**Product**
A floor-standing, single-phase voltage stabilizer. It stands between weak mains and one large load.

**Who needs it, and why**
- Workshops, clinics and broadcast sites at the end of long feeders. Their mains sags and surges, machines trip and lamps flicker.
- Volume: 300 a year.

**Electrical targets**
- Load: 60 kVA at 220 V, 50 Hz, continuous.
- Mains: 180 to 260 V. Output: 220 V ±3%.
- Correction without a break, in steps of 1 V at most.
- A 10% mains step is corrected within 2 s.
- When the load is connected, its voltage is within 3% of the incoming mains.
- If the output stays more than 10% off for 15 s, the load is disconnected until someone restarts it.
- Losses: 1.2 kW at most.

**Use and service**
- An operator can put the load straight on the mains without tools and without reaching live parts. A short break is allowed.
- The correcting equipment can then be serviced with the load running.
- Six routine service visits a year at most.
- Access is from the front, and from the rear for service.

**Site**
- Indoors, up to 40 °C, some dust. Protection IP20.
- Feeder breaker 400 A; prospective fault current 10 kA.
- Customer's cables: 185 mm² single cores, 24 mm outside, with M10 lugs. Supply enters at the right side, load cables leave at the left.

**Size and mass**
- At most 900 wide, 850 deep and 1,400 mm high, over everything that stands out.
- At most 450 kg, lifted by crane from above.

**Cost**
- Works cost: 4,500 euros at most.
- Tooling made for this product: 20,000 euros at most.

## Design

### What the mains asks for

The correction must reach 40 V either way. I size for 44 V, so that 176 V still gives nearly 220 V without load.

- Line current: 60,000 / 176 = 341 A, under the feeder breaker's 400 A.
- Correction power: 44 × 341 = 15 kVA, a quarter of the load.
- Smoothness: 80 V in 1 V steps means 80 positions.

### Correcting a quarter instead of the whole

| Choice | Option | At the brief's limits | Result |
|---|---|---|---|
| Principle | Constant-voltage transformer for all 60 kVA | Scaled from a 15 kVA unit of about 135 kg: 135 × 4^0.75 ≈ 380 kg, plus about 110 kg of cabinet | Over 450 kg |
| | Switched taps | 80 taps | Too many switches |
| | Sliding contact in the line | 333 A at 12 A a brush: 28 brushes | Too many brushes |
| | Series transformer fed by a small regulator | 72 A through the brushes | Chosen |
| Regulator | One carriage against a centre tap | Half the voltage, so 144 A: 12 brushes on one carriage | Crowded, and no counterweight |
| | Two carriages moving oppositely | 72 A: 6 brushes on each | Chosen |
| Drive | Screws of 5 mm lead | 95 mm in 2 s needs 570 rpm, and opposite hands | Loses |
| | Two chain loops | 28 rpm; the two runs move oppositely by themselves | Chosen |
| Wound units | Series transformer above the regulator | 872 + 480 + 62 = 1,414 mm before any roof | Too high |
| | Side by side | 1,250 mm cabinet | Chosen |

### Turns and copper

The series transformer has 76 primary and 16 series turns, a ratio of 4.75. Its 90 × 110 core works at 2.75 V a turn.

The regulator has two coils of 160 turns in parallel across the stabilized side, 1.375 V a turn. The strip is 2 × 8 mm, wound on edge at a pitch of 2.5 mm and bared outside, so the winding is its own 400 mm track. With the carriages 190 mm off level, the primary gets 2 × 190 / 2.5 × 1.375 = 209 V, and the load sees 209 / 4.75 = 44 V.

Line bars are 30 × 5 copper: 341 / 150 = 2.3 A/mm². One section serves every single-width bar of the line.

### Twelve brushes that must not bridge three turns

Each carriage has six graphite brushes with tips of 36 × 2.5 mm: 72 / (6 × 0.9 cm²) = 13 A/cm². A tip may touch two turns, but not three. The holders are therefore dowelled at the 0.4° slope of the turns, in opposite senses for the two coils. The estimated band that a holder's tips cover is 2.83 mm; a third turn needs 3. That is too close for an estimate: before release, the band and the gaps between turns have to be measured on wound coils, and the tips thinned if they can reach a third turn.

The carriage boards are 8 mm glass-epoxy, because they part live copper from earthed chains and rods. Nylon blocks run on 16 mm rods.

### Moving and stopping the carriages

A 25 W worm gearmotor gives 4.3 N m on sprockets of 22.9 mm pitch radius: 188 N. Twelve springs of 5.6 N press with 67 N in all, so even a friction coefficient of 0.5 takes only 34 N. The carriages nearly balance each other. A brake stops them in an estimated 4 to 9 mm.

Limit switches trip at 184 mm; the buffers meet at 197 mm. Two more switches find level within 8 mm. Every start runs the brushes level before the main breaker closes, so no old correction reaches the load.

### Keeping the load alive during service

A changeover switch behind the narrow door selects stabilized, off or bypass. The bypass leaves ahead of the main breaker, so both wound units can be dead while the load runs. A steel dead front lets only the switch's drive and grip through. The wide door is bolted behind the narrow one, and opening it trips the main breaker and cuts the motor's supply. With the breaker alone, a held button would still inch the motor, and the chains could catch a hand. One two-pole switch does both, and it can't be pulled out to override it. For work at the rear, a padlock holds the control breaker off.

### Letting heat out and keeping fingers out

The estimated 800 W leaves by natural draught: about 300 cm² of openings low down and 400 cm² high up. The largest vent hole is 8 mm, the slots are 4 mm wide.

### Making 300 a year

The tooling limit rules out press tools for doors and walls. Sheet is cut by laser or turret punch and bent, which asks for flat blanks, bend reliefs and one inside radius per thickness.

| Pieces | Material | Process |
|---|---|---|
| Side frames, channels, doors, panels | Steel DC01, 1.5 and 2 mm | Cut, bend, weld, powder coat |
| Base rails, core clamps | S235 channel | Saw, drill |
| Hinge parts, drive brackets | S235 sheet | Laser, bend, coat |
| Cores | Grain-oriented electrical steel | Cut, interleave, varnish |
| Windings | Copper strip | Wind, impregnate |
| Bars and links | Copper ETP, tinned unless brazed | Saw or laser, drill, bend |
| Carriage boards, cams, cleats | G10 laminate | Rout, saw, ream |
| Brush holders | Brass C360 | Mill, ream, tin |
| Guide rods; shaft | Shaft steel; C45 | Turn; turn, mill, grind |
| Shield | Polycarbonate | Rout |

Bought: breakers, changeover switch, gearmotor, chains, sprockets, bearings, contactors, power supply, meters, terminal caps, buttons, locks, insulators and fasteners.

### Order of assembly

1. Weld, grind and coat the cabinet.
2. Stack, wind and varnish both wound units; fit the regulator's drive and carriages and set the switches.
3. Slide both units in from the rear and bolt them to the base rails.
4. Fit switch plate, control chassis, bars and shield; lay the wiring; close the covers; fit the dead front.
5. Hang the doors, connect their loom and earth straps, and cap the meters' terminals.
6. Test, then close panels and roof.

### Check against the brief

| Target | Verdict |
|---|---|
| 60 kVA continuous | Conductors sized for 341 A; temperature rise at 40 °C to be tested |
| 180 to 260 V in, 220 V ±3% | Range met: at the 184 mm limits, 180 V can be raised to 223 V before load drop, 10 V above the lower limit for an estimated drop of 3 V, and 260 V lowered to 218 V. Control accuracy to be tested |
| Steps of 1 V, no break | Met: 2 × 1.375 / 4.75 = 0.58 V if both carriages cross a turn together; a 2.5 mm tip spans the 0.5 mm gap between turns |
| 10% step in 2 s | Travel takes 95 / 67 = 1.4 s, and 112 / 67 = 1.7 s for 10% off 260 V; whole response to be tested |
| Within 3% at connection | Level error 16 / 400 / 4.75 = 0.8%, plus an estimated 1.4% of load drop; to be tested |
| Disconnect after 15 s | A control board drops the main breaker's release, and the breaker stays open until someone presses stop, which resets the board, and then start; the board's delay is to be tested |
| Losses 1.2 kW | Estimate 800 W; to be tested |
| Bypass without tools or live parts | Met: door key and hand grip, with the dead front over the live parts |
| Service from front and rear with the load running | Met only in front, below the control chassis and with the control breaker off: caps cover the meters' terminals, but the lamps' screws and the door switch's tabs are bare; missed above the chassis and at the rear, where bare bars and cable terminals stay live within reach, so work there needs the feeder off. Before release, fixed insulating screens must cover these bars and terminals; how they clear the customer's cables has to be worked out, and as they hinder the draught, the temperature rise is to be tested with them in place |
| Six visits a year | Four planned; brush wear to be tested |
| IP20 | Met by the vent sizes: 8 mm at most, against a 12 mm test finger |
| 10 kA | Main breaker 50 kA, small breakers 10 kA; withstand of the bars and the changeover switch to be tested |
| Cables | Met: M10 bar ends, supply from the right and load to the left, with room for a 137 mm bend where such a core needs about 4 × 24 = 96 mm at a terminal |
| Size | Met: 789 × 741 × 1,258 mm over screw heads and hanging keys, of 900 × 850 × 1,400 |
| 450 kg, crane | Mass met: 400 kg rated; the four M12 lifting points to be load-tested |
| Cost and tooling | Not costed: prices and hours have to be summed against 4,500 euros, and tooling against 20,000, before release; served by quarter-power units, bought switchgear, one bar section and no press tools |

Trade-offs I accept:

- Work on the main breaker, changeover, control breaker or surge protector needs the feeder off.
- Opening the wide door drops the load unless it is on bypass.
- The tracks need dusting and the chains oiling every three months; the carriages can be run aside for it only with the wide door shut.

I don't accept the live parts within reach above the control chassis and at the rear. The model still lacks the insulating screens. Until they are in, work there needs the feeder off, and half the brushes are changed from the rear.

The brush band stays open too: it has only 0.17 mm to spare, so carriage level and dowel fits matter.

design.py (build123d, millimetres) builds the pieces and their assembly, and ends with product, the parts list, where each made piece names the folder of its shop programs. Its other words: bodies: what moves as one, the first standing still; joins: how the copies of a body hold; joints: a tree, each at 0 in the pose drawn; stops: copies that meet at the end of a range; loops: pins that close a linkage; couples: gears, screws, belts and cables; followers: pushed along until they touch; order: each copy with the way it comes from, and how far; show: about six seconds of the product at work; along: threaded on before the wire is fixed; yearly: how many are made in a year; spec: the ratings, loads, sizes and flows of such a product; turn: leaves its place by turning; drives: what moves each axis; tools: tool points with their payload; harnesses: wires and cables with their ends, holds and runs, cut to length. Part 1 of 6:

FILE: design.py
"""Single-phase compensated servo voltage stabilizer, 60 kVA, 176-264 V in, 220 V out."""

import math
from collections import defaultdict
from functools import cache
from itertools import pairwise

from build123d import *


RIGHT, LEFT, REAR, FRONT, UP, DOWN = (Vector(v) for v in ((1, 0, 0), (-1, 0, 0), (0, 1, 0), (0, -1, 0), (0, 0, 1), (0, 0, -1)))
BOTH = (-1, 1)
ORIGIN = [(0, 0, 0)]

VOLTS, AMPS, CORRECTION = 220, 273, 44

# Fasteners, by thread diameter
PITCH = {3: 0.5, 4: 0.7, 5: 0.8, 6: 1, 8: 1.25, 10: 1.5, 12: 1.75, 22: 1.5}
TAP_DRILL = {3: 2.5, 4: 3.3, 5: 4.2, 6: 5, 8: 6.8, 10: 8.5}
CLEAR = {3: 3.4, 4: 4.5, 5: 5.5, 6: 6.6, 8: 9, 10: 11, 12: 13.5}
FLATS = {3: 5.5, 4: 7, 5: 8, 6: 10, 8: 13, 10: 16, 12: 18}
BOLT_HEAD = {6: 4, 8: 5.3, 10: 6.4, 12: 7.5}
NUT_H = {3: 2.4, 4: 3.2, 5: 4.7, 6: 5.2, 8: 6.8, 10: 8.4, 12: 10.8}
PAN_HEAD = {3: (5.6, 2.4), 4: (8, 3.1), 5: (9.5, 3.7), 6: (12, 4.6)}  # across, high
CAP_HEAD = {4: (7, 3), 5: (8.5, 4)}  # across, socket
WASHER = {4: (4.3, 9, 0.8), 6: (6.4, 12, 1.6), 8: (8.4, 16, 1.6), 10: (10.5, 20, 2)}  # bore, outside, thickness
CONICAL_WASHER = {5: (5.3, 11, 1.2), 6: (6.4, 14, 1.5), 8: (8.4, 18, 2), 10: (10.5, 23, 2.5)}  # DIN 6796, pressed flat
WAVE_WASHER = (6.4, 12, 0.5)  # DIN 137 M6, 1.6 high when free, drawn flat
CLINCH = {5: (6.4, 8.7, 2), 6: (8.7, 11, 4)}  # shank, body, height
STANDOFF_D = {3: 4.2, 6: 8.7}
DOWEL_D, DOWEL_L, DOWEL_SLIP = 4, 16, 4.02  # pressed into one reamed hole, and slipped into the other
EXTRUDED_THREAD, EXTRUDED_H = 4, 1.6  # tapped collars in the frame's sheet
EYE_D, EYE_BORE, EYE_COLLAR, EYE_SHANK = 45, 25, (25, 8), 17  # DIN 580 M10

# Cabinet
WIDTH, DEPTH, HEIGHT = 780, 700, 1250
SKIN, FRAME = 1.5, 2  # sheet of doors and panels, and of the frame
BEND = 2 * FRAME  # outside radius of the frame's bends
SIDE, BACK, TOP = WIDTH / 2, DEPTH - SKIN, HEIGHT - SKIN
PLINTH, CAP_Z = 100, 1165  # the door opening lies between them
MIDDLE_Z = (PLINTH + CAP_Z) / 2
FLANGE = 40
JAMB_Y = 25
UPSTAND = 30  # lip behind the doors' upper and lower edges
OPENING = WIDTH - 2 * FLANGE
SLOT_COUNT, SLOT_PITCH, SLOT_W, SLOT_H, SLOT_Z = 51, 10, 4, 47, 1206
BAY_Y, BAY_W = 372, 520  # opening for a side panel: its middle and width
PANEL_GAP, PANEL_DEPTH = 1.5, 19
PANEL_W, PANEL_H = BAY_W - 2 * PANEL_GAP, CAP_Z - PLINTH - 2 * PANEL_GAP
PANEL_SCREW_Y = 220  # each side of the panel's middle
PANEL_PIN_Y, PANEL_PIN_IN, PANEL_STANDOFF = 180, 12, 20
GROMMET_Y, GROMMET_Z, GROMMET_D, GROMMET_HOLE, GROMMET_BORE = 510, 905, 92, 80, 72
VENT_ROWS, VENT_PITCH = 3, 44.5  # clusters of eleven holes
VENT_HOLES = (8, 5.5, 3.5)  # at a cluster's corners, on its diagonals, on its middle line
VENT_SPAN = 0.72  # a cluster's corner holes apart, as a share of the pitch
DOOR_VENT_COLUMNS, DOOR_VENT_X, DOOR_VENT_Z = 10, -89, 262
SIDE_VENT_COLUMNS, SIDE_VENT_PITCH, SIDE_VENT_Z = 6, 53, (203, 1040)
RAIL_H, RAIL_FLANGE = 40, 25
RAIL_Z = (785, 1129)  # the upper rails take the side panels' screws
RAIL_X = SIDE - SKIN - PANEL_STANDOFF + FRAME
CROSS_RAIL_L = 2 * (RAIL_X - RAIL_FLANGE)
BASE_Z, BASE_CHANNEL, BASE_GAUGE = 90, (80, 40, 5), 23  # top of the base rails, their section, holes from the web's back
LIFT_IN, LIFT_Y, GUSSET, GUSSET_T = 24, 70, 130, 5  # M12 sockets for eye bolts under the roof
CABLE_D = 24  # the user's 185 mm2 single cores
ANCHOR_W, ANCHOR_T, ANCHOR_Z = 80, 3, GROMMET_Z - CABLE_D / 2
ROOF_INSET = 4
REAR_PANEL_W, REAR_PANEL_H = 760, 1105
REAR_SCREW_X, REAR_SCREW_Z = 366, (MIDDLE_Z - 470, MIDDLE_Z, MIDDLE_Z + 470)
REAR_SLOT_Z = (175, 245, 1020, 1090)

# Doors
DOOR_GAP, DOOR_DEPTH = 2.5, 20
DOOR_H = CAP_Z - PLINTH - 2 * DOOR_GAP
WIDE_W, NARROW_W = 612, 165
WIDE_X, NARROW_X = WIDE_W / 2 - SIDE, SIDE - NARROW_W / 2
DOOR_SWING, HINGE_SWING = 110, 115  # the wide door stops on its stays, the narrow one on its hinges
PIVOT_IN, HINGE_T, HINGE_PIN, KNUCKLE = 10, 4, 6, 13  # pivot from the door's face and edge
HINGE_NECK, HINGE_FOOT, LUG_PITCH, LUG_TAB, HINGE_STRIP = (16, 30), 35, 8.5, 6, (-6, 30)  # from the pivot
HINGE_Z = (MIDDLE_Z - 440, MIDDLE_Z, MIDDLE_Z + 440)
STAY_PIVOT, STAY_SLOT_Y = Vector(170, 33), 4  # from the wide door's pivot
STAY_L, STAY_W, STAY_PLAY, STAY_RISE, STAY_FOOT = 300, 16, 0.4, UPSTAND + 2, 26
STAY_GAP = 0.6  # between stay and track, where the wave washer is squeezed
STRIP_W, STRIP_T = 10, 7  # the shut doors squeeze the foam to 5
RIB_L, RIB_Z = 520, (420, 695)
DOOR_BOLT_X, DOOR_BOLT_Y, DOOR_BOLT_D, DOOR_BOLT_THROW, DOOR_BOLT_KNOB = 200, 12.5, 8, 15, (0, -2, -48)
DOOR_BOLT_SLOT, DOOR_BOLT_PARK = 5.1, 45  # drawn back and turned so far, the knob rests in a notch
DOOR_SWITCH_X, DOOR_SWITCH_DROP, DOOR_SWITCH_TRAVEL = 120, 21, 6
DOOR_SWITCH_TABS = [(i * 10, j * 4, -FRAME - 32) for j in BOTH for i in BOTH]  # their tips, a pair for each contact
EARTH_STUD_X, EARTH_STUD_Z, EARTH_STUD_L, EARTH_LUG_RISE = SIDE - 28, 540, 16, 1 + NUT_H[6]  # the lug lies on a first nut
HANDLE_X, HANDLE_Z, HANDLE_W, HANDLE_L, HANDLE_RIM = 281, 610, 38, 146, 5
SPINDLE_RISE = (HANDLE_L - HANDLE_W) / 2  # above the handle's middle
LEVER_W, LEVER_L, LEVER_PIVOT, LEVER_LIFT = 24, 99, (8, 3), 30
KEY_DROP, KEY_HOLE_OUT, KEY_RING_R = 103, 26, 9  # cylinder below the spindle; the key's eye before the door

# The dead front shuts off the room behind the narrow door, which holds only the changeover's grip and the wide door's bolts
DEAD_FRONT_X, DEAD_FRONT_W, DEAD_FRONT_GAP = 255, 176, 2  # the gap: to the upstands' edges
DEAD_FRONT_H = CAP_Z - PLINTH - 2 * (UPSTAND + DEAD_FRONT_GAP + SKIN)
DEAD_FRONT_Y, DEAD_FRONT_STEP, DEAD_FRONT_LIP = (51, 110), 247.5, 15  # it steps back beside the breaker's operator
DEAD_FRONT_FOOT, DEAD_FRONT_SCREWS, DEAD_FRONT_SCREW_RISE = 20, 150, 21  # the left screws lie behind the wide door

# Control plate
WINDOW_X, WINDOW_Z, WINDOW_W, WINDOW_H = -71, 904, 500, 308
RECESS, BEVEL_ANGLE = 16.5, 60  # the bevel's angle to the door's face
BEVEL_FOOT = 18
PLATE_W, PLATE_H, PLATE_T = 540, 348, 2
PLATE_Y = SKIN + RECESS
PLATE_STUDS = [(x * 260, z * 140) for x in BOTH for z in BOTH] + [(0, z * 164) for z in BOTH]
PLATE_EARTH_X = 185
DEVICE_PITCH = 68.5
METER_ROW, LAMP_ROW, BUTTON_ROW = 77, -27, -109  # above the window's middle
METER, METER_CUTOUT, METER_BEZEL, METER_DEPTH, METER_DIAL, METER_CORNER = 80, 76, 10, 45, 71, 27
METER_PIVOT, METER_SWEEP, FULL_VOLTS, FULL_AMPS = (25, -25), 90, 300, 400
METER_STUDS, STIRRUP_T = [(s * 25, 0) for s in BOTH], 1.5
METER_TERMINALS = [(s * 18, -22, -METER_DEPTH - 3) for s in BOTH]  # M4
SELECTOR, SELECTOR_T, SELECTOR_FACE, SELECTOR_STEP = 75, 8, 66, 45
SELECTOR_POINTS, SELECTOR_SEAT = [(i * 24, j * 24, 0) for i in BOTH for j in BOTH], 3
SELECTOR_BODY, SELECTOR_POCKET, SELECTOR_STAGES = 58, 4.5, (-30, -43)
DEVICE_D, DEVICE_HOLE = 22, 22.3  # 22 mm device in a 22.3 mm hole, IEC 60947-5-1
BUTTON_BEZEL, BUTTON_H, BUTTON_D, BUTTON_TRAVEL = 29.5, 11, 24, 4
LAMP_D, LAMP_H, LAMP_FLANGE = 29, 14, 1
LENS_THREAD, LAMP_TERMINALS = 4.5, [(s * 6, 0, -33) for s in BOTH]
CONTACT_PITCH, CONTACT_L, CONTACT_MOUTH_Z = 20, 38, -45  # a button's two contact blocks
METERS = {name: (k * 2 * DEVICE_PITCH, METER_ROW) for k, name in enumerate(("input volts", "input amps", "output volts"), -1)}
LAMPS = {"red": (-2 * DEVICE_PITCH, LAMP_ROW), "green": (2 * DEVICE_PITCH, LAMP_ROW), "yellow": (0, BUTTON_ROW)}
BUTTONS = {"start": ("green", -2), "stop": ("red", -1), "raise": ("red", 1), "lower": ("green", 2)}

# Column regulator T2, about the middle of its coils
LINER = 1  # pressboard between yoke and clamp
LAP, REG_LAPS, COMP_LAPS = 6, 7, 9  # every other packet of a limb's sheets runs on through the yoke
EARTH_STRIP_W, EARTH_STRIP_DEPTH = 20, 50  # it lies against the yoke in a notch of the liner, so far down from the clamp's top
TIE_END = 20  # of a tie rod, beyond the window
REG_CHANNEL, REG_CLAMP_L, REG_GAUGE = (80, 35, 4), 450, 20
REG_WINDOW, REG_LIMB_X, REG_YOKE_H = 480, 80, 70
REG_STEPS = ((86, 40), (68, 68), (40, 86))  # packets of a limb: width, stack
REG_STACK = REG_STEPS[-1][1]
REG_LINER_L = 2 * REG_LIMB_X + REG_STEPS[0][0]
REG_WEB_Y = REG_STACK / 2 + LINER
REG_HOLE_Y = REG_WEB_Y + REG_GAUGE
REG_CLAMP_Z = (REG_WINDOW + REG_CHANNEL[0]) / 2
REG_TOP = REG_WINDOW / 2 + REG_CHANNEL[0]
REG_BOLT_X, REG_TIE_X, REG_EYE_X = 135, 163, 190
REG_GEAR_X = (87, 157)  # bolts of the regulator breaker's bracket, and on the left of the level switches' and the earth strip
REG_BREAKER_X, REG_BREAKER_Y, REG_BRACKET_W, REG_RAIL_L = 150, 84, 96, 75  # middle of its upright rail, and the bracket's face
REGULATOR = Vector(-110, 394, BASE_Z + REG_TOP)
REG_TURNS, REG_STRIP = 160, (2, 8)  # one layer wound on edge, 1.375 V a turn; enamel and an aramid strip keep the turns 0.5 apart
FORMER_BORE, COIL_BORE, COIL_D, COIL_H = 99, 108, 124, 400  # the former clears the limb by 1.4 all round
WEDGE_W, WEDGE_T = 10, 6  # four of them then centre it
STRAP_W, STRAP_T = 16, 3
REG_TAIL_ANGLE, REG_TAIL_L = 30, 52  # the strip's ends run off on a tangent, and are brazed 18 clear of the former
COLLAR_BORE, COLLAR_H = COIL_BORE + 0.2, (REG_WINDOW - COIL_H) / 2
POST_H, POST_D = 40, 40  # busbar insulator, M8
ROD_D, ROD_X, ROD_Y, ROD_THREAD, ROD_CHAMFER = 16, 205, 92, (8, 20), 0.5
BRACKET_T, BRACKET_X, BRACKET_TAB = 5, 175, 64  # end brackets: inner face and width of the upright tab
ROD_L = REG_WINDOW - 2 * BRACKET_T
BUFFER_BORE, BUFFER_D, BUFFER_H = 15, 28, 8  # stretched over the rod
BOARD_Y, BOARD_T, BOARD_H = 108, 8, 60  # carriage board: its inner face
TRAVEL = ROD_L / 2 - BUFFER_H - BOARD_H / 2
GUIDE_W, GUIDE_BORE, GUIDE_SCREWS = 40, ROD_D + 0.2, (28, 40)
BOARD_L, BOARD_R = 2 * ROD_X + GUIDE_W, 3
BRUSH_BAR_L, BRUSH_BAR_W, BRUSH_BAR_T, BRUSH_BAR_SCREW_X = 274, 25, 3, (28, 130)
HOLDER_Y = BOARD_Y - BRUSH_BAR_T  # the holders' backs
HOLDER_BORE, HOLDER_CORNERS = 132, ((56, 38), (68, 55), (68, 82), (40, HOLDER_Y))  # its right half, from the coil's axis
HOLDER_SCREW_X, HOLDER_THREAD, HOLDER_HOLE = 24, (5, 11), 12.5  # the screws' heads and conical washers lie free in these holes of the board
HOLDER_LEAN, HOLDER_DOWEL_X, HOLDER_DOWEL_SUNK = 0.4, 36, 7  # two dowels hold it at the slope of the turns
HOLDER_LID_T, LID_SLOT, LID_THREAD = 2, 12, (4, 9)
HOLDER_FLOOR, FIN_GAPS, FIN_PITCH, FIN_GAP, FIN_H = -16, 11, 10, 6, 7
# Six tips of 36 x 2.5 carry a carriage's 57 A at 10.5 A/cm2, and 72 A at 13 at the lowest input. They touch two turns at most, 1.375 V apart:
# a third takes a band of 3, and rocking in the pockets (0.18), the dowels (0.03), the helix (0.04) and the carriage's level (0.08) widen theirs to 2.83.
BRUSH_W, BRUSH_T, BRUSH_TIP, BRUSH_ANGLES = 36, 10, 2.5, (-35, 0, 35)
BRUSH_PLAY, BRUSH_LID_PLAY = 0.1, 0.06  # in width and in thickness
BRUSH_NOSE, BRUSH_SHOULDER, BRUSH_BACK, SHUNT_Y = 58, 75, 88, 79.5  # from the coil's axis; the first is the blank's end
BRUSH_SEAT, BRUSH_SEAT_D, BRUSH_CHAMFER = 4, 8.2, 2.5  # its back corners clear the pocket's radii
BRUSH_WEAR, BRUSH_GIVE = 5, 3  # a new brush can move so far forward and back; the track stands within 1.5 of its place
POCKET_R, POCKET_LIP = 2, -2  # a worn brush's shoulder stops on the lip, over which its tip passes
POCKET_Y = (BRUSH_SHOULDER - BRUSH_WEAR - POCKET_R, BRUSH_BACK + BRUSH_GIVE)
SPRING_SLOT_W, SPRING_END = 12, 102
SPRING_D, SPRING_WIRE, SPRING_COILS, SPRING_FREE = 8, 0.6, 8, 34  # 5.6 N on a new brush, 3.9 N on a worn one
SPRING_FITTED = SPRING_END - BRUSH_BACK + BRUSH_SEAT
SHUNT_D, SHUNT_SUNK, SHUNT_RISE, SHUNT_ARCH = 3, 7, 14, 14  # 41 of free braid, between ends that are 16 to 20 apart
SHUNT_SCREW, SHUNT_LUG_W, SHUNT_LUG_T, SHUNT_BARREL = (15, 96), 9, 1, (5, 7)  # its screw, beside the spring; the barrel's width and top

# Brush drive
CHAIN_PITCH, CHAIN_ROLLER, CHAIN_H, CHAIN_LINKS, CHAIN_X = 9.525, 6.35, 8.26, 150, 163  # 06B-1
TEETH, TOOTH_W, SPROCKET_D, HUB_D, SPROCKET_L = 15, 5.3, 49.7, 34, 25
CHAIN_R = CHAIN_PITCH / 2 / math.sin(math.pi / TEETH)
CHAIN_SPAN = (CHAIN_LINKS - TEETH) / 2 * CHAIN_PITCH
SHAFT_Z = 370
IDLER_Z = SHAFT_Z - CHAIN_SPAN
IDLER_W, IDLER_RING = 9, 17
SPACER_BORE, SPACER_D, SPACER_L = 10.2, 16, BRACKET_X - CHAIN_X - IDLER_W / 2
SHAFT_D, SHAFT_L, SHAFT_PLAY, SHAFT_CHAMFER = 15, 432, 0.02, 1
KEY_W, KEY_SUNK, KEY_TOP = 5, 3, 9.8  # DIN 6885
SPROCKET_KEY_X, SPROCKET_KEY_L, MOTOR_KEY_L = CHAIN_X - 10, 20, 40
BEARING_BOLTS, BEARING_FLANGE, BEARING_RING, BEARING_GRUB_Z = 90, 12, 28.2, 28.5  # the mounting of UCFL202
GRUB_WAYS, GRUB_L = [RIGHT.rotate(Axis.Z, s * 60) for s in BOTH], 8
ARM_T, ARM_H, ARM_WEB, ARM_BOARD_X, ARM_BOARD_Z = 4, 40, 21, 157, 11
KEEPER_W, KEEPER_T, KEEPER_SCREW_X = 26, 5, 9
GEARBOX_W, GEARBOX_BOLTS, WORM_RISE, MOTOR_D = 58, 46, 30, 80
MOTOR_BRACKET_T, TOP_BOLT_X = 4, 55
MOTOR_GLAND = Vector(-40, 100, WORM_RISE + 48)  # its mouth
MOTOR_RPM, WORM_RATIO, SHAFT_TORQUE = 1400, 50, 4.3  # 25 W; N m
LIMIT_HOLES, LIMIT_T, LIMIT_HINGE, LIMIT_SWING = ((-11.1, 5.15), (11.1, -5.15)), 10.3, (-11.5, 8.2), 12  # V3 microswitch
LIMIT_TABS = {"C": (-9, -16), "NC": (22, 4.5), "NO": (22, -1.5)}  # their tips
LIMIT_Y, LIMIT_Z, LIMIT_SETTING, LIMIT_BRACKET_W = BOARD_Y + BOARD_T - 1, 252, 4, 24
# A ramp on the carriage passes the roller; the switch trips as the ramp's foot reaches CAM_TRIP_Z, and the flat then holds its lever 1.3 short of solid.
CAM_GAP, CAM_TRIP_Z, CAM_ANGLE, CAM_RAMP, CAM_SWING = 15.5, LIMIT_Z + 10, 30, 14, 9  # the first: the flat from the switch's middle
CAM_W, CAM_T, CAM_FOOT, CAM_SCREW_Z, CAM_SCREW_PITCH = 28, 8, 15, 23, 14
LIMIT_TRIP, OVERRUN = 184, 7  # 13 before the buffers; the contactor drops within 1 mm, and the brake stops the motor in 1.5 to 3 turns, 4 to 9 mm
# Two more switches ride on the edges of a long cam on the front carriage, and tell whether it stands below, at or above level.
LEVEL_BAND, LEVEL_Y = 8, BOARD_Y - CAM_T - 1  # they trip so far each side of level
LEVEL_CAM_X, LEVEL_CAM_W, LEVEL_SCREW_PITCH, LEVEL_DOWEL_PITCH = sum(REG_GEAR_X) / 2, REG_GEAR_X[1] - REG_GEAR_X[0] - 2 * CAM_GAP, 12, 29
SWITCHES = {  # bracket, front or rear, x, the bracket's face, and the side that the lever faces
    "front limit": ("Limit bracket", -1, -TOP_BOLT_X, LIMIT_Y, -1), "rear limit": ("Limit bracket", 1, -TOP_BOLT_X, LIMIT_Y, -1),
    "low level": ("Level bracket", -1, -REG_GEAR_X[1], LEVEL_Y, 1), "high level": ("Level bracket", -1, -REG_GEAR_X[0], LEVEL_Y, -1),
}
PRESSED = {name: CAM_SWING * (name == "low level") for name in SWITCHES}  # with the carriages level

# Compensating transformer T1, about the middle of its window
COMP_CHANNEL, COMP_CLAMP_L, COMP_GAUGE = (100, 40, 5), 440, 23
COMP_WINDOW, COMP_LIMB_Y, COMP_LIMB, COMP_STACK = 280, 95, 90, 110
COMP_YOKE_L = 2 * COMP_LIMB_Y + COMP_LIMB
COMP_WEB_X = COMP_STACK / 2 + LINER
COMP_HOLE_X = COMP_WEB_X + COMP_GAUGE
COMP_CLAMP_Z = (COMP_WINDOW + COMP_CHANNEL[0]) / 2
COMP_TOP = COMP_WINDOW / 2 + COMP_CHANNEL[0]
COMP_TIE_Y, COMP_EYE_Y = 200, 70
TRANSFORMER = Vector(250, REGULATOR.Y, BASE_Z + COMP_TOP)
PRIMARY_TURNS, PRIMARY_STRIP = 38, (11.8, 3)  # on each limb, in series; 2.75 V a turn, and the full 44 V of correction, at 190 of travel
SERIES_TURNS, SERIES_STRIP, SERIES_STRANDS = 8, (12.5, 3.35), 4
FORMER_BUILD, PRIMARY_BUILD, SERIES_BUILD = (2, 6), (6, 14), (28, 36)  # from the limb's faces
WINDING_H = 240
STICK_W, STICK_Y, END_STICK_X, END_BLOCK_W = 10, 30, 35, 20
LEAD_W, LEAD_T, LEAD_X = 16, 2, (0, 32)  # the primary's start, which takes the link, and its finish, which takes the brush lead
TAIL_Z, LEAD_LAP, JOGGLE_Z = 170, 12, (124, 138)  # the primary's ends rise so far, and are brazed 20 clear of the former
CLEAT_Y = (COMP_YOKE_L / 2 + PRIMARY_BUILD[1] + LEAD_T, COMP_YOKE_L / 2 + SERIES_BUILD[1])
CLEAT_T, CLEAT_H = CLEAT_Y[1] - CLEAT_Y[0], 34
COMP_FOOT_Y = sum(CLEAT_Y) / 2
CLEAT_Z = COMP_TOP + CLEAT_H / 2

# Switchgear and bars
BAR_W, BAR_T, BAR_PITCH = 30, 5, 60
BAR_END, BAR_HOLES = 15, 30  # bar end 30: holes 11, 15 from the end and 30 apart
GEAR_Y = 250  # face of the switch plate and the control chassis
GEAR_Z, GEAR_H, GEAR_LIP = sum(RAIL_Z) / 2, RAIL_Z[1] - RAIL_Z[0] + RAIL_H, 15
SWITCH_PLATE_X, SWITCH_PLATE_W, CHASSIS_X, CHASSIS_W, GEAR_SCREW_IN = 215, 240, -125, 420, 18
LINE_X, LOAD_X = TRANSFORMER.X - BAR_PITCH / 2, TRANSFORMER.X + BAR_PITCH / 2
BREAKER_SIZE, BREAKER_POLE, BREAKER_PAD, BREAKER_PAD_Z, BREAKER_BAR_END, BREAKER_SCREWS = (140, 255, 110), 45, 37, 113.5, 12.5, (45, 180)
BREAKER_X, BREAKER_Z, BREAKER_FOOT = LINE_X - BREAKER_POLE, 940, 30
OPERATOR_SIZE, OPERATOR_HOOD = (136, 140, 60), (112, 140, 85)  # the hood clears the door's nearest meter by 12
# The supply of operator and undervoltage release, and the closing input; common, NC and NO of the auxiliary contact (11) and of the overcurrent trip contact (81)
OPERATOR_PITCH = 8
OPERATOR_TERMINALS = {mark: (-74, k * OPERATOR_PITCH, 125) for k, mark in enumerate(("D1", "D2", "A4", "11", "12", "14", "81", "82", "84"), -4)}
CHANGEOVER_Z, CHANGEOVER_POLE, CHANGEOVER_DRIVE = 960, (60, 220, 62), (60, 180, 160)  # housings of the contacts and of the spring drive
CHANGEOVER_PAD, CHANGEOVER_PAD_T, CHANGEOVER_PAD_Z, CHANGEOVER_PAD_L = 42, 6, 135, 45
CHANGEOVER_SCREWS, CHANGEOVER_FOOT = (44, 200), 12
CHANGEOVER_POST, CHANGEOVER_POST_D, CHANGEOVER_HOLE, CHANGEOVER_SLIT = 85, 25, 50, 3
CHANGEOVER_AUX = [(s * 6, CHANGEOVER_DRIVE[1] / 2, 125) for s in BOTH]  # mouths of its auxiliary contact
GRIP_W, GRIP_L, GRIP_HUB, GRIP_Z, GRIP_SHAFT = 18, 85, 44, (165, 185), 14
COVER_T, COVER_L, COVER_SCREWS = 2, 30, [(s * 15, BREAKER_PAD_Z, BREAKER_SIZE[2]) for s in BOTH]  # the breaker's terminal covers
ARC_VENT, ARC_VENTS = (24, 3), [(s * BREAKER_POLE, z) for s in BOTH for z in range(70, 108, 8)]
SHIELD_T, SHIELD_RISE, SHIELD_R, SHIELD_GAP = 3, CHANGEOVER_POLE[2], 5, 3  # the gap: to what stands through it
SHIELD_X, SHIELD_Z, SHIELD_SCREWS = (160, 342), (410, 1237), (18, 202)
SHIELD_RETURN_Z = (620, SHIELD_Z[1] - SHIELD_R)  # from above T1's cleat
PILLAR_X, PILLAR_STUD, PILLAR_L = 60, 8, TRANSFORMER.Y - CLEAT_Y[1] - GEAR_Y + SHIELD_RISE  # from T1's front cleat to the shield
CLEAT_THREAD, CLEAT_PILLARS = (4, PILLAR_STUD + 2), [(s * PILLAR_X, CLEAT_T / 2, 0) for s in BOTH]
TERMINAL_RAIL_Y, TERMINAL_RAIL_Z = 430, RAIL_Z[1] + RAIL_H / 2  # the middle of its web, on top
BRIDGE_Z, RETURN_Z = TERMINAL_RAIL_Z + POST_H + BAR_T, 700  # upper faces of the bars' level runs
TERMINAL_Y, TERMINAL_Z = 500, BRIDGE_Z - 85  # the bars' inner face and lower end; a cable turns up to its lug on a radius of 137
TERMINAL_X = [LINE_X - k * BAR_PITCH for k in range(6)]  # L in and N in from the right grommet, N out and L out to the left one, two earths
NEUTRAL_X, OUTPUT_X, EARTH_X = sum(TERMINAL_X[1:3]) / 2, TERMINAL_X[3], sum(TERMINAL_X[4:]) / 2
TAP_Y, TERMINAL_TAP_Y, TAP_PITCH = 330, 385, 40  # small bolts in the level runs: regulator feed, control supply, meters
CT_Z, CT_W, CT_T, CT_WINDOW = 1122, 60, 30, (30.5, 10.5)  # CT window for a 30 x 10 bar
CT_TERMINALS = [(s * 18, -36, CT_T) for s in BOTH]  # M4

# Control chassis, about its middle, x to the right and y upward
DIN_H, DIN_FOOT, DIN_SLOT_PITCH = 7.5, 5.5, 25  # DIN rail 35 x 7.5, EN 60715
MODULE_W, MOUTH_DEPTH, MOUTH_RISE = 17.8, 6, 0.55  # a terminal's mouth lies at this share of the shoulder's height
DEVICES = {  # width, height, shoulder, depth, nose, poles
    "Control breaker": (4 * MODULE_W, 85, 44, 68, 45, 4),
    "Surge protector": (2 * MODULE_W, 85, 44, 62, 45, 3),
    "Board selector": (2 * MODULE_W, 85, 44, 62, 45, 4),
    "Regulator breaker": (2 * MODULE_W, 85, 44, 68, 45, 2),
    "Power supply": (3 * MODULE_W, 85, 44, 58, 45, 4),
    "Run relay": (MODULE_W, 85, 44, 62, 45, 3),
    "Buzzer": (MODULE_W, 85, 44, 62, 45, 1),
    "Motor contactor": (45, 58, 51, 73, 35, 5),
    "Rail terminal": (5.2, 47.7, 31.5, 42, 33.4, 1),
    "Earth terminal": (5.2, 47.7, 31.5, 42, 33.4, 1),
    "End stop": (8, 45, 22, 30, 20, 1),
}
DEVICE_ROW = {"SA": "Board selector", "KM1": "Motor contactor", "KM2": "Motor contactor", "KA": "Run relay",
              "HA": "Buzzer", "G": "Power supply", "QF": "Control breaker", "FV": "Surge protector"}
TERMINAL_NETS = {  # XD serves the drive, XP the control plate; the 24 V nets lie together in the middle
    "XD": ("PE", "N1", "M1", "M2", "BRAKE", "RAISE", "RAISE2", "LOWER", "LOWER2", "HOME", "CLOSE"),
    "XP": ("LOWER", "RAISE", "AUTO", "CLOSED", "P24", "HOLD", "OPEN", "ON", "MAINS", "L2", "L1", "N1", "S1", "S2", "PE"),
}
EARTHED = ("PE", "S2")  # through the rail; S2 is the current transformer's return
TERMINAL_ROW = {f"{strip} {net}": "Earth terminal" if net in EARTHED else "Rail terminal" for strip, nets in TERMINAL_NETS.items() for net in nets}
DIN_Y = 66
DIN_RAILS = [((33, DIN_Y), 340, DEVICE_ROW), ((-118, -78), 160, TERMINAL_ROW)]  # middle, length, what it carries
PCB_SIZE, PCB_HOLES, PCB_X, PCB_Y, PCB_STANDOFF = (100, 90, 1.6), (90, 80), (42, 150), -98, 12
PCB_TERMINAL_X, PCB_TERMINAL_Y = {"J1": -30, "J2": 15}, 39  # middles of the terminal blocks, on the board
DUCT_W, DUCT_H, DUCT_WALL, DUCT_FLOOR, DUCT_BARB, DUCT_SCREW_IN = 25, 40, 1.5, 2, 0.5, 30
DUCT_PITCH, DUCT_SLOT, DUCT_NECK = 15, 8, 4
DUCT_X, DUCT_APART = -177.5, 158  # left end of the two level ducts, which lie above and below the devices
DUCT_L = {"upper": 270, "lower": 360, "upright": DUCT_APART + DUCT_W}
DUCTS = {  # middle and angle
    "upper": (DUCT_X + DUCT_L["upper"] / 2, DIN_Y + DUCT_APART / 2, 0),
    "lower": (DUCT_X + DUCT_L["lower"] / 2, DIN_Y - DUCT_APART / 2, 0),
    "upright": (DUCT_X - DUCT_W / 2 - DUCT_WALL, DIN_Y, 90),
}
SAMPLER_AT, SAMPLER_SCREWS, SAMPLER_TAGS, SAMPLER_TAG_Z = (-157, DIN_Y), 54, (16, 22), 37  # it stands on end
CAPACITOR_AT, CAPACITOR_TABS, CAPACITOR_TAB_Z = (-28, -70), (-19, -34), 36

# Cable holds
CLIPS = {8: (10, 1.2, 4, 12, 17), 13: (12, 1.4, 5, 14.5, 20.5)}  # nylon P-clips by bore: band's width and thickness, screw, its offset, the legs' end
CLIP_GAP = 0.2  # between the legs
MOUNT_W, MOUNT_H = 19, 4.5  # self-adhesive base for a cable tie
LEAD_BRACKET_W, LEAD_REACH, LEAD_DROP, LEAD_SCREW_DROP = 40, 40, 32, 18
REG_LEAD_X = 136  # lead bracket on the regulator's lower rear clamp
BUSH_D, BUSH_L, BUSH_PLAY = 16, 10, 0.2  # it leads the brushes' current through the carriage board
CARRIAGE_CLIP = (80, -23)  # screw of the brush lead's clip
RAIL_CLIP = (118, 15)  # screws of the neutral's clips, in the cross rails' flanges
LOOM_CLIP, DRIVE_TIE = ((x, RAIL_Z[0] - GEAR_Z) for x in (-77.5, -157))  # on the chassis, below the terminals
CLAMP_TIE = (-130, 60)  # on the regulator's upper clamps
SUPPLY_TIE_X, PLATE_TIE_PITCH = 0, 110  # on the upper cross rail; up the switch plate's back
BREAKER_TIES = {"low": (0, 65, 13), "high": (110, 95, 10), "foot": (-110, 95, 5)}  # on its left side: height from its middle, distance from the plate, bundle
SPINES = {"low": (BUTTON_ROW - 40, 6), "middle": ((BUTTON_ROW + LAMP_ROW) / 2, 7), "high": (METER_ROW - 57, 8)}  # the loom's branches on the control plate: height, diameter
SPINE_TIES = range(-188, 100, 92)
RISER_X, RISER_DROP, RISERS = PLATE_STUDS[0][0] + CLIPS[13][3], 30, ("middle", "high")  # a tie below each upper branch


def at(point, z=UP, x=None):
    """The place of a piece whose own z and x axes point these ways."""
    return Location(Plane(origin=point, x_dir=x if x is not None else REAR if abs(z.X) > 0.5 else RIGHT, z_dir=z))


def span(size, middle=0):
    return middle - size / 2, middle + size / 2


def corners(size, z=0, middle=(0, 0)):
    return [(middle[0] + i * size[0] / 2, middle[1] + j * size[1] / 2, z) for i in BOTH for j in BOTH]


def patch(u, v, mode=Mode.ADD):
    """Sketches a rectangle between two pairs of limits."""
    with Locations((sum(u) / 2, sum(v) / 2)):
        Rectangle(abs(u[1] - u[0]), abs(v[1] - v[0]), mode=mode)


def block(x, y, z, mode=Mode.ADD):
    """A box between three pairs of limits."""
    with Locations((sum(x) / 2, sum(y) / 2, sum(z) / 2)):
        Box(abs(x[1] - x[0]), abs(y[1] - y[0]), abs(z[1] - z[0]), mode=mode)


def boss(d, length, points=ORIGIN, way=UP, mode=Mode.ADD):
    """A cylinder from each point."""
    with Locations(*[at(p, way) for p in points]):
        Cylinder(d / 2, length, align=(Align.CENTER, Align.CENTER, Align.MIN), mode=mode)


def drill(d, depth, points=ORIGIN, way=UP):
    boss(d, depth, points, way, Mode.SUBTRACT)


def tap(size, depth, points=ORIGIN, way=UP):
    """A blind thread; its core hole goes three pitches deeper."""
    drill(size, depth, points, way)
    drill(TAP_DRILL[size], depth + 3 * PITCH[size], points, way)


def extruded_threads(points, way):
    """Tapped holes through the frame's sheet, each drawn out into a collar on the far side."""
    boss(EXTRUDED_THREAD + FRAME, FRAME + EXTRUDED_H, points, way)
    drill(EXTRUDED_THREAD, FRAME + EXTRUDED_H, points, way)


def outline(*points):
    with BuildSketch() as sketch:
        Polygon(*points, align=None)
    return sketch.sketch


def bent(points, t):
    """Section of a sheet that lies to the left of the line through these corners, bent with an inside radius of t."""
    face = [Vector(p) for p in points]
    ways = [(b - a).normalized() for a, b in pairwise(face)]
    left = [Vector(-way.Y, way.X) for way in ways]
    back = [p + (a + b) * (t / (1 + a.dot(b))) for p, a, b in zip(face, [left[0], *left], [*left, left[-1]])]
    with BuildSketch() as section:
        Polygon(*face, *reversed(back), align=None)
        for p, q, (a, b) in zip(face[1:], back[1:], pairwise(ways)):
            outside, inside = (p, q) if a.cross(b).Z > 0 else (q, p)
            fillet(section.vertices().sort_by_distance(outside)[0], 2 * t)
            fillet(section.vertices().sort_by_distance(inside)[0], t)
    return section.sketch


def fold(start, end, out, up, leg, t):
    """Folds a flange up from the edge of a flat. start and end lie on the outside corner; out points away from the flat."""
    along = Vector(end) - Vector(start)
    extrude(Plane(origin=start, x_dir=out, z_dir=out.cross(up)) * bent([(-2.5 * t, 0), (0, 0), (0, leg)], t), amount=along.length, dir=along.normalized())


@cache
def ring(bore, outside, length):
    with BuildPart() as part:
        boss(outside, length)
        drill(bore, length)
    return part.part


def slab(x, y, z):
    with BuildPart() as part:
        Box(x, y, z)
    return part.part


# ---------------------------------------------------------------- Fasteners


def hexagon(size, height):
    with BuildPart() as part:
        with BuildSketch():
            RegularPolygon(FLATS[size] / 2, 6, major_radius=False)
        extrude(amount=height)
    return part.part


@cache
def make_bolt(size, length):
    with BuildPart() as bolt:
        add(hexagon(size, BOLT_HEAD[size]))
        boss(size, length, way=DOWN)
    return bolt.part


@cache
def make_screw(size, length):
    across, high = PAN_HEAD[size]
    with BuildPart() as screw:
        boss(across, high)
        fillet(screw.edges().sort_by(Axis.Z)[-1], 0.55 * high)
        for x, y in ((size, 0.2 * size), (0.2 * size, size)):  # cross recess
            block(span(x), span(y), (0.4 * high, high), Mode.SUBTRACT)
        boss(size, length, way=DOWN)
    return screw.part


@cache
def make_cap_screw(size, length):
    across, socket = CAP_HEAD[size]
    with BuildPart() as screw:
        boss(across, size)
        with BuildSketch(Plane.XY.offset(size)):
            RegularPolygon(socket / 2, 6, major_radius=False)
        extrude(amount=-0.55 * size, mode=Mode.SUBTRACT)
        boss(size, length, way=DOWN)
    return screw.part


@cache
def make_dowel():
    with BuildPart() as dowel:
        boss(DOWEL_D, DOWEL_L)
        chamfer(dowel.edges().filter_by(GeomType.CIRCLE), 0.4)
    return dowel.part


@cache
def make_set_screw():
    with BuildPart() as screw:
        boss(5, GRUB_L, way=DOWN)
        with BuildSketch():
            RegularPolygon(1.25, 6, major_radius=False)
        extrude(amount=-3, mode=Mode.SUBTRACT)
    return screw.part


@cache
def make_nut(size):
    with BuildPart() as nut:
        add(hexagon(size, NUT_H[size]))
        drill(size, NUT_H[size])
    return nut.part


@cache
def make_lock_nut():
    with BuildPart() as nut:
        add(hexagon(5, NUT_H[5]))
        boss(7.5, 6.2)  # it holds the nylon ring
        Hole(2.5)
    return nut.part


def make_washer(size):
    return ring(*WASHER[size])


def make_conical_washer(size):
    return ring(*CONICAL_WASHER[size])


def make_standoff(size, length):
    return ring(size, STANDOFF_D[size], length)


@cache
def make_clinch_nut(size):
    shank, body, height = CLINCH[size]
    with BuildPart() as nut:
        boss(body, height)
        boss(shank, 0.9, way=DOWN)
        Hole(size / 2)
    return nut.part


@cache
def make_weld_stud(size, length):
    with BuildPart() as stud:
        boss(min(size + 1.5, 9), 1)
        boss(size, length)
        chamfer(stud.edges().sort_by(Axis.Z)[-1], 0.5)
    return stud.part


@cache
def make_tie_rod(size, length):
    with BuildPart() as rod:
        boss(size, length, way=DOWN)
    return rod.part


@cache
def make_eye_bolt():
    wire = (EYE_D - EYE_BORE) / 2
    with BuildPart() as eye:
        boss(*EYE_COLLAR)
        chamfer(eye.edges().sort_by(Axis.Z)[-1], 4)
        boss(10, EYE_SHANK, way=DOWN)
        with Locations(at(UP * EYE_D / 2, FRONT)):
            Torus((EYE_D - wire) / 2, wire / 2)
    return eye.part


@cache
def make_pillar():
    with BuildPart() as pillar:
        add(hexagon(4, PILLAR_L))
        boss(4, PILLAR_STUD, way=DOWN)
        drill(4, 10, [UP * PILLAR_L], DOWN)
    return pillar.part


# ---------------------------------------------------------------- Cabinet


@cache
def make_side_frame_right():
    """Origin: outer face, front, floor. Posts, cap side and plinth side are one sheet."""
    with BuildPart() as side:
        with BuildSketch(Plane.YZ):
            patch((0, BACK - BEND), (BEND, TOP - BEND))
            patch((0, JAMB_Y + BEND), (PLINTH, CAP_Z), Mode.SUBTRACT)  # the door's edge lies here
            for z in (PLINTH, CAP_Z - FRAME):  # bend reliefs
                patch((0, JAMB_Y + BEND + FRAME / 2), (z, z + FRAME), Mode.SUBTRACT)
            patch(span(BAY_W, BAY_Y), (PLINTH, CAP_Z), Mode.SUBTRACT)
            with Locations((BAY_Y, SLOT_Z)), GridLocations(SLOT_PITCH, 0, SLOT_COUNT, 1):
                SlotOverall(SLOT_H, SLOT_W, rotation=90, mode=Mode.SUBTRACT)
        extrude(amount=-FRAME)
        fold((0, JAMB_Y, PLINTH + FRAME), (0, JAMB_Y, CAP_Z - FRAME), FRONT, LEFT, FLANGE, FRAME)
        fold((0, BACK, BEND), (0, BACK, TOP - BEND), REAR, LEFT, FLANGE, FRAME)
        for z, out in ((0, DOWN), (TOP, UP)):
            fold((0, BEND, z), (0, BACK - BEND, z), out, LEFT, FLANGE, FRAME)
            mitre = outline((-BEND, BEND), (-FLANGE, FLANGE), (-FLANGE, BEND))
            extrude(Plane.XY.offset(z) * mitre, amount=FRAME, dir=-out, mode=Mode.SUBTRACT)
        drill(CLEAR[12], FRAME, [(-LIFT_IN, y, TOP) for y in (LIFT_Y, BACK - LIFT_Y)], DOWN)
        drill(CLINCH[6][0], FRAME, [(REAR_SCREW_X - SIDE, BACK, z) for z in REAR_SCREW_Z], FRONT)
    return side.part


@cache
def make_side_frame_left():
    with BuildPart() as side:
        mirror(make_side_frame_right(), about=Plane.YZ)
    return side.part


def front_channel(height, hand):
    """Band across the front, with an upstand behind the doors' edge. hand: the side of the narrow door."""
    with BuildPart() as band:
        extrude(Plane.YZ * bent([(JAMB_Y - FRAME, height), (0, height), (0, 0), (FLANGE, 0)], FRAME), amount=SIDE - FRAME, both=True)
        fold((1 - OPENING / 2, JAMB_Y + FRAME, height - FRAME), (OPENING / 2 - 1, JAMB_Y + FRAME, height - FRAME), REAR, UP, UPSTAND + FRAME, FRAME)
        for s in BOTH:
            mitre = outline((s * (SIDE - BEND), BEND), (s * SIDE, BEND), (s * SIDE, FLANGE), (s * (SIDE - FLANGE), FLANGE))
            extrude(mitre, amount=FRAME, dir=UP, mode=Mode.SUBTRACT)
        with BuildSketch(Plane.XY.offset(height)), Locations((hand * DOOR_BOLT_X, DOOR_BOLT_Y)):
            SlotCenterToCenter(4, DOOR_BOLT_D + 0.5)
        extrude(amount=-FRAME, mode=Mode.SUBTRACT)
        drill(CLINCH[5][0], FRAME, [(x, JAMB_Y, height + DEAD_FRONT_SCREW_RISE) for x in span(DEAD_FRONT_SCREWS, hand * DEAD_FRONT_X)], REAR)
    return band.part


@cache
def make_plinth_front():
    return front_channel(PLINTH, 1)


@cache
def make_cap_front():
    """It is fitted upside down."""
    with BuildPart() as band:
        add(front_channel(TOP - CAP_Z, -1))
        drill(10.2, FRAME, [(-DOOR_SWITCH_X, JAMB_Y, TOP - CAP_Z + DOOR_SWITCH_DROP)], REAR)
    return band.part


def folded_channel(height, flange, length, t=FRAME):
    """Along x about the middle of its web's back, with the flanges toward +y."""
    with BuildPart() as channel:
        extrude(Plane.YZ * bent([(flange, height / 2), (0, height / 2), (0, -height / 2), (flange, -height / 2)], t), amount=length / 2, both=True)
    return channel.part


@cache
def make_plinth_rear():
    return folded_channel(PLINTH, FLANGE, OPENING)


@cache
def make_cap_rear():
    return folded_channel(TOP - CAP_Z, FLANGE, OPENING)


def folded_angle(leg, foot, length, t=FRAME):
    """Along x about its outside corner: the foot lies on y = 0, the leg on z = 0."""
    with BuildPart() as angle:
        extrude(Plane.YZ * bent([(leg, 0), (0, 0), (0, -foot)], t), amount=length / 2, both=True)
    return angle.part


def bay_angle(length):
    """Lines the side panel's opening."""
    return folded_angle(FLANGE - FRAME, RAIL_FLANGE, length)


@cache
def make_cable_anchor():  # the user's cables are strapped to it behind the grommet
    with BuildPart() as anchor:
        add(folded_angle(FLANGE, ANCHOR_Z - RAIL_Z[0] + RAIL_H / 2, ANCHOR_W, ANCHOR_T))
        with BuildSketch(), Locations((0, 24)), GridLocations(ANCHOR_W - 20, 0, 2, 1):
            SlotOverall(18, 5, rotation=90)
        extrude(amount=-ANCHOR_T, mode=Mode.SUBTRACT)
    return anchor.part


@cache
def make_post_stiffener():
    return bay_angle(CAP_Z - PLINTH)


@cache
def make_sill():
    return bay_angle(BAY_W)


@cache
def make_side_rail_lower():
    return folded_channel(RAIL_H, RAIL_FLANGE, BAY_W)


@cache
def make_side_rail_upper():
    with BuildPart() as rail:
        add(make_side_rail_lower())
        drill(STANDOFF_D[6], FRAME, [(s * PANEL_SCREW_Y, 0, 0) for s in BOTH], REAR)
    return rail.part


def gear_screws(middle, width):
    return span(width - 2 * GEAR_SCREW_IN, middle)


GEAR_SCREW_X = [*gear_screws(CHASSIS_X, CHASSIS_W), *gear_screws(SWITCH_PLATE_X, SWITCH_PLATE_W)]


@cache
def make_cross_rail():
    with BuildPart() as rail:
        add(folded_channel(RAIL_H, RAIL_FLANGE, CROSS_RAIL_L))
        drill(CLINCH[6][0], FRAME, [(x, 0, 0) for x in GEAR_SCREW_X], REAR)
        drill(12, FRAME, [(CHASSIS_X + LOOM_CLIP[0], 0, 0)], REAR)  # room for a clinch nut of the chassis
        for k in BOTH:
            extruded_threads([(*RAIL_CLIP, k * RAIL_H / 2)], DOWN * k)
    return rail.part


@cache
def make_terminal_rail():  # its web faces up
    with BuildPart() as rail:
        add(folded_channel(RAIL_H, RAIL_FLANGE, CROSS_RAIL_L))
        drill(CLEAR[8], FRAME, [(x, 0, 0) for x in TERMINAL_X], REAR)
    return rail.part


def rolled_channel(section, length):
    """Along x about the middle of its web's back, with the flanges toward +y."""
    height, flange, wall = section
    with BuildPart() as channel:
        with BuildSketch(Plane.YZ):
            patch((0, flange), span(height))
            patch((wall, flange), span(height - 2 * wall), Mode.SUBTRACT)
        extrude(amount=length / 2, both=True)
    return channel.part


def base_rail(bolt_y):
    with BuildPart() as rail:
        add(rolled_channel(BASE_CHANNEL, BACK - 2 * FRAME))
        drill(CLEAR[10], BASE_CHANNEL[2], [(BACK / 2 - REGULATOR.Y + s * bolt_y, BASE_GAUGE, BASE_CHANNEL[0] / 2) for s in BOTH], DOWN)
    return rail.part


@cache
def make_regulator_rail():
    return base_rail(REG_HOLE_Y)


@cache
def make_transformer_rail():
    return base_rail(COMP_FOOT_Y)


@cache
def make_floor():
    return slab(WIDTH - 20, BACK - 20, SKIN)


@cache
def make_lifting_gusset():
    """Origin: the cabinet's corner."""
    with BuildPart() as gusset:
        extrude(outline((BEND, BEND), (GUSSET, BEND), (GUSSET, FLANGE), (FLANGE, GUSSET), (BEND, GUSSET)), amount=GUSSET_T / 2, both=True)
        drill(CLEAR[12], GUSSET_T, [(LIFT_IN, LIFT_Y, -GUSSET_T / 2)])
    return gusset.part


LIFT_POINTS = (WIDTH - 2 * LIFT_IN, BACK - 2 * LIFT_Y)


@cache
def make_roof():
    with BuildPart() as roof:
        with BuildSketch():
            RectangleRounded(WIDTH - 2 * ROOF_INSET, BACK - 2 * ROOF_INSET, 3)
        extrude(amount=SKIN)
        drill(CLEAR[12], SKIN, corners(LIFT_POINTS))
    return roof.part

def vents(middles, columns, pitch):
    """The holes of fields of clusters."""
    large, medium, small = (d / 2 for d in VENT_HOLES)
    wide, high = VENT_SPAN * pitch, VENT_SPAN * VENT_PITCH
    with BuildSketch() as cluster:
        for radius, grid in ((large, (wide, high, 2, 2)), (medium, (wide / 2, high / 2, 2, 2)), (small, (0, high / 2, 1, 3))):
            with GridLocations(*grid):
                Circle(radius)
    with BuildSketch(Plane.XZ) as fields:
        with Locations(*middles), GridLocations(pitch, VENT_PITCH, columns, VENT_ROWS):
            add(cluster.sketch)
    return fields.sketch


def pan(width, height, depth):
    """A face on y = 0 with its four edges folded to the rear; the upright ones close the corners."""
    x, z = width / 2 - 2 * SKIN, height / 2 - 2 * SKIN
    block((-x, x), (0, SKIN), (-z, z))
    for s in BOTH:
        fold((s * width / 2, 0, -z), (s * width / 2, 0, z), RIGHT * s, REAR, depth, SKIN)
        fold((-x, 0, s * height / 2), (x, 0, s * height / 2), UP * s, REAR, depth, SKIN)
        block((s * width / 2, s * (width / 2 - SKIN)), (3 * SKIN, depth), span(height))


@cache
def make_side_panel_right():
    """Origin: the middle of its face; its x points to the cabinet's rear."""
    with BuildPart() as panel:
        pan(PANEL_W, PANEL_H, PANEL_DEPTH)
        drill(6, SKIN, [(s * PANEL_PIN_Y, PANEL_PIN_IN, -PANEL_H / 2) for s in BOTH])
        drill(GROMMET_HOLE, SKIN, [(GROMMET_Y - BAY_Y, 0, GROMMET_Z - MIDDLE_Z)], REAR)
        drill(CLEAR[6], SKIN, [(s * PANEL_SCREW_Y, 0, RAIL_Z[1] - MIDDLE_Z) for s in BOTH], REAR)
        extrude(vents([(0, z - MIDDLE_Z) for z in SIDE_VENT_Z], SIDE_VENT_COLUMNS, SIDE_VENT_PITCH), amount=-SKIN, mode=Mode.SUBTRACT)
    return panel.part


@cache
def make_side_panel_left():
    with BuildPart() as panel:
        mirror(make_side_panel_right(), about=Plane.YZ)
    return panel.part


@cache
def make_rear_panel():
    with BuildPart() as panel:
        with BuildSketch(Plane.XZ):
            RectangleRounded(REAR_PANEL_W, REAR_PANEL_H, 3)
            with Locations(*[(0, z - MIDDLE_Z) for z in REAR_SLOT_Z]), GridLocations(2 * SLOT_PITCH, 0, 28, 1):
                SlotOverall(SLOT_H, SLOT_W, rotation=90, mode=Mode.SUBTRACT)
            with Locations(*[(s * REAR_SCREW_X, z - MIDDLE_Z) for s in BOTH for z in REAR_SCREW_Z]):
                Circle(CLEAR[6] / 2, mode=Mode.SUBTRACT)
        extrude(amount=-SKIN)
    return panel.part


@cache
def make_grommet():
    """The panel's face lies on z = 0. Its membrane is cut for the user's cables."""
    with BuildPart() as grommet:
        with BuildSketch(Plane.XZ) as section:
            patch((GROMMET_BORE / 2, GROMMET_D / 2), (-SKIN - 3, 3))
            fillet(section.vertices(), 2.5)
            patch((GROMMET_HOLE / 2, GROMMET_D / 2), (-SKIN, 0), Mode.SUBTRACT)
            patch((0, GROMMET_BORE / 2), (-SKIN, 0))
        revolve(axis=Axis.Z)
    return grommet.part


# ---------------------------------------------------------------- Doors


@cache
def make_wide_door():
    with BuildPart() as door:
        pan(WIDE_W, DOOR_H, DOOR_DEPTH)
        block(span(WINDOW_W, WINDOW_X - WIDE_X), (0, SKIN), span(WINDOW_H, WINDOW_Z - MIDDLE_Z), Mode.SUBTRACT)
        drill(DOOR_BOLT_D + 0.5, DOOR_H, [(DOOR_BOLT_X - WIDE_X, DOOR_BOLT_Y, -DOOR_H / 2)])
        extrude(vents([(DOOR_VENT_X - WIDE_X, DOOR_VENT_Z - MIDDLE_Z)], DOOR_VENT_COLUMNS, VENT_PITCH), amount=-SKIN, mode=Mode.SUBTRACT)
    return door.part


@cache
def make_narrow_door():
    with BuildPart() as door:
        pan(NARROW_W, DOOR_H, DOOR_DEPTH)
        with BuildSketch(Plane.XZ), Locations((HANDLE_X - NARROW_X, HANDLE_Z - MIDDLE_Z)):
            SlotOverall(HANDLE_L - HANDLE_RIM, HANDLE_W - HANDLE_RIM, rotation=90)
        extrude(amount=-SKIN, mode=Mode.SUBTRACT)
    return door.part


def window_bevel(length):
    """A mitred strip with a foot for the door's back: its outer edge lies along x, its visible face on z = 0."""
    cos, sin = math.cos(math.radians(BEVEL_ANGLE)), math.sin(math.radians(BEVEL_ANGLE))
    slope, start = (RECESS - SKIN * cos) / sin, 2 * SKIN * sin / (1 + cos)
    end, inner = length / 2 - start * cos, length / 2 - slope * cos
    with BuildPart() as bevel:
        extrude(Plane.YZ * bent([(-BEVEL_FOOT * cos, BEVEL_FOOT * sin), (0, 0), (slope, 0)], SKIN), amount=end, both=True)
        for s in BOTH:
            extrude(outline((s * end, start), (s * end, slope), (s * inner, slope)), amount=SKIN, dir=UP, mode=Mode.SUBTRACT)
    return bevel.part


@cache
def make_window_bevel_long():
    return window_bevel(WINDOW_W)


@cache
def make_window_bevel_short():
    return window_bevel(WINDOW_H)


@cache
def make_rib():  # stiffens the wide door and the rear panel
    with BuildPart() as rib:
        add(folded_channel(RAIL_H, 17, RIB_L, SKIN))
        with BuildSketch(Plane.XY.offset(RAIL_H / 2)):
            with Locations((0, 11)), GridLocations(80, 0, 7, 1):
                SlotOverall(8, 4)  # for cable ties
        extrude(amount=-SKIN, mode=Mode.SUBTRACT)
    return rib.part


@cache
def make_hinge_arm():
    """Origin: the pivot. The open narrow door's edge stops on the back of its neck."""
    swing = math.radians(HINGE_SWING)
    stop = (PIVOT_IN - SKIN) * math.sin(swing) + (DOOR_DEPTH - PIVOT_IN) * math.cos(swing)
    jamb, (near, far) = JAMB_Y - PIVOT_IN, HINGE_NECK
    with BuildPart() as arm:
        with BuildSketch() as plan:
            patch((0, far), (-KNUCKLE / 2, stop))
            patch(HINGE_NECK, (0, jamb - 2 * HINGE_T))
            fillet(plan.vertices().sort_by_distance((near, stop))[0], 2)
            fillet(plan.vertices().sort_by_distance((far, -KNUCKLE / 2))[0], 8)
            Circle(KNUCKLE / 2)
        extrude(amount=HINGE_T / 2, both=True)
        fold((near, jamb, -HINGE_T / 2), (far, jamb, -HINGE_T / 2), REAR, UP, HINGE_FOOT, HINGE_T)
        Hole(HINGE_PIN / 2)
    return arm.part


@cache
def make_hinge_lug():
    with BuildPart() as lug:
        with BuildSketch():
            Circle(KNUCKLE / 2)
            patch(span(KNUCKLE), (2 * SKIN - PIVOT_IN, 0))
            patch(span(LUG_TAB), (SKIN - PIVOT_IN, 0))
            patch((SKIN - PIVOT_IN, -LUG_TAB / 2), (2 * SKIN - PIVOT_IN, DOOR_DEPTH - PIVOT_IN))  # web that backs the door's edge
        extrude(amount=HINGE_T / 2, both=True)
        Hole(HINGE_PIN / 2 + 0.1)
    return lug.part
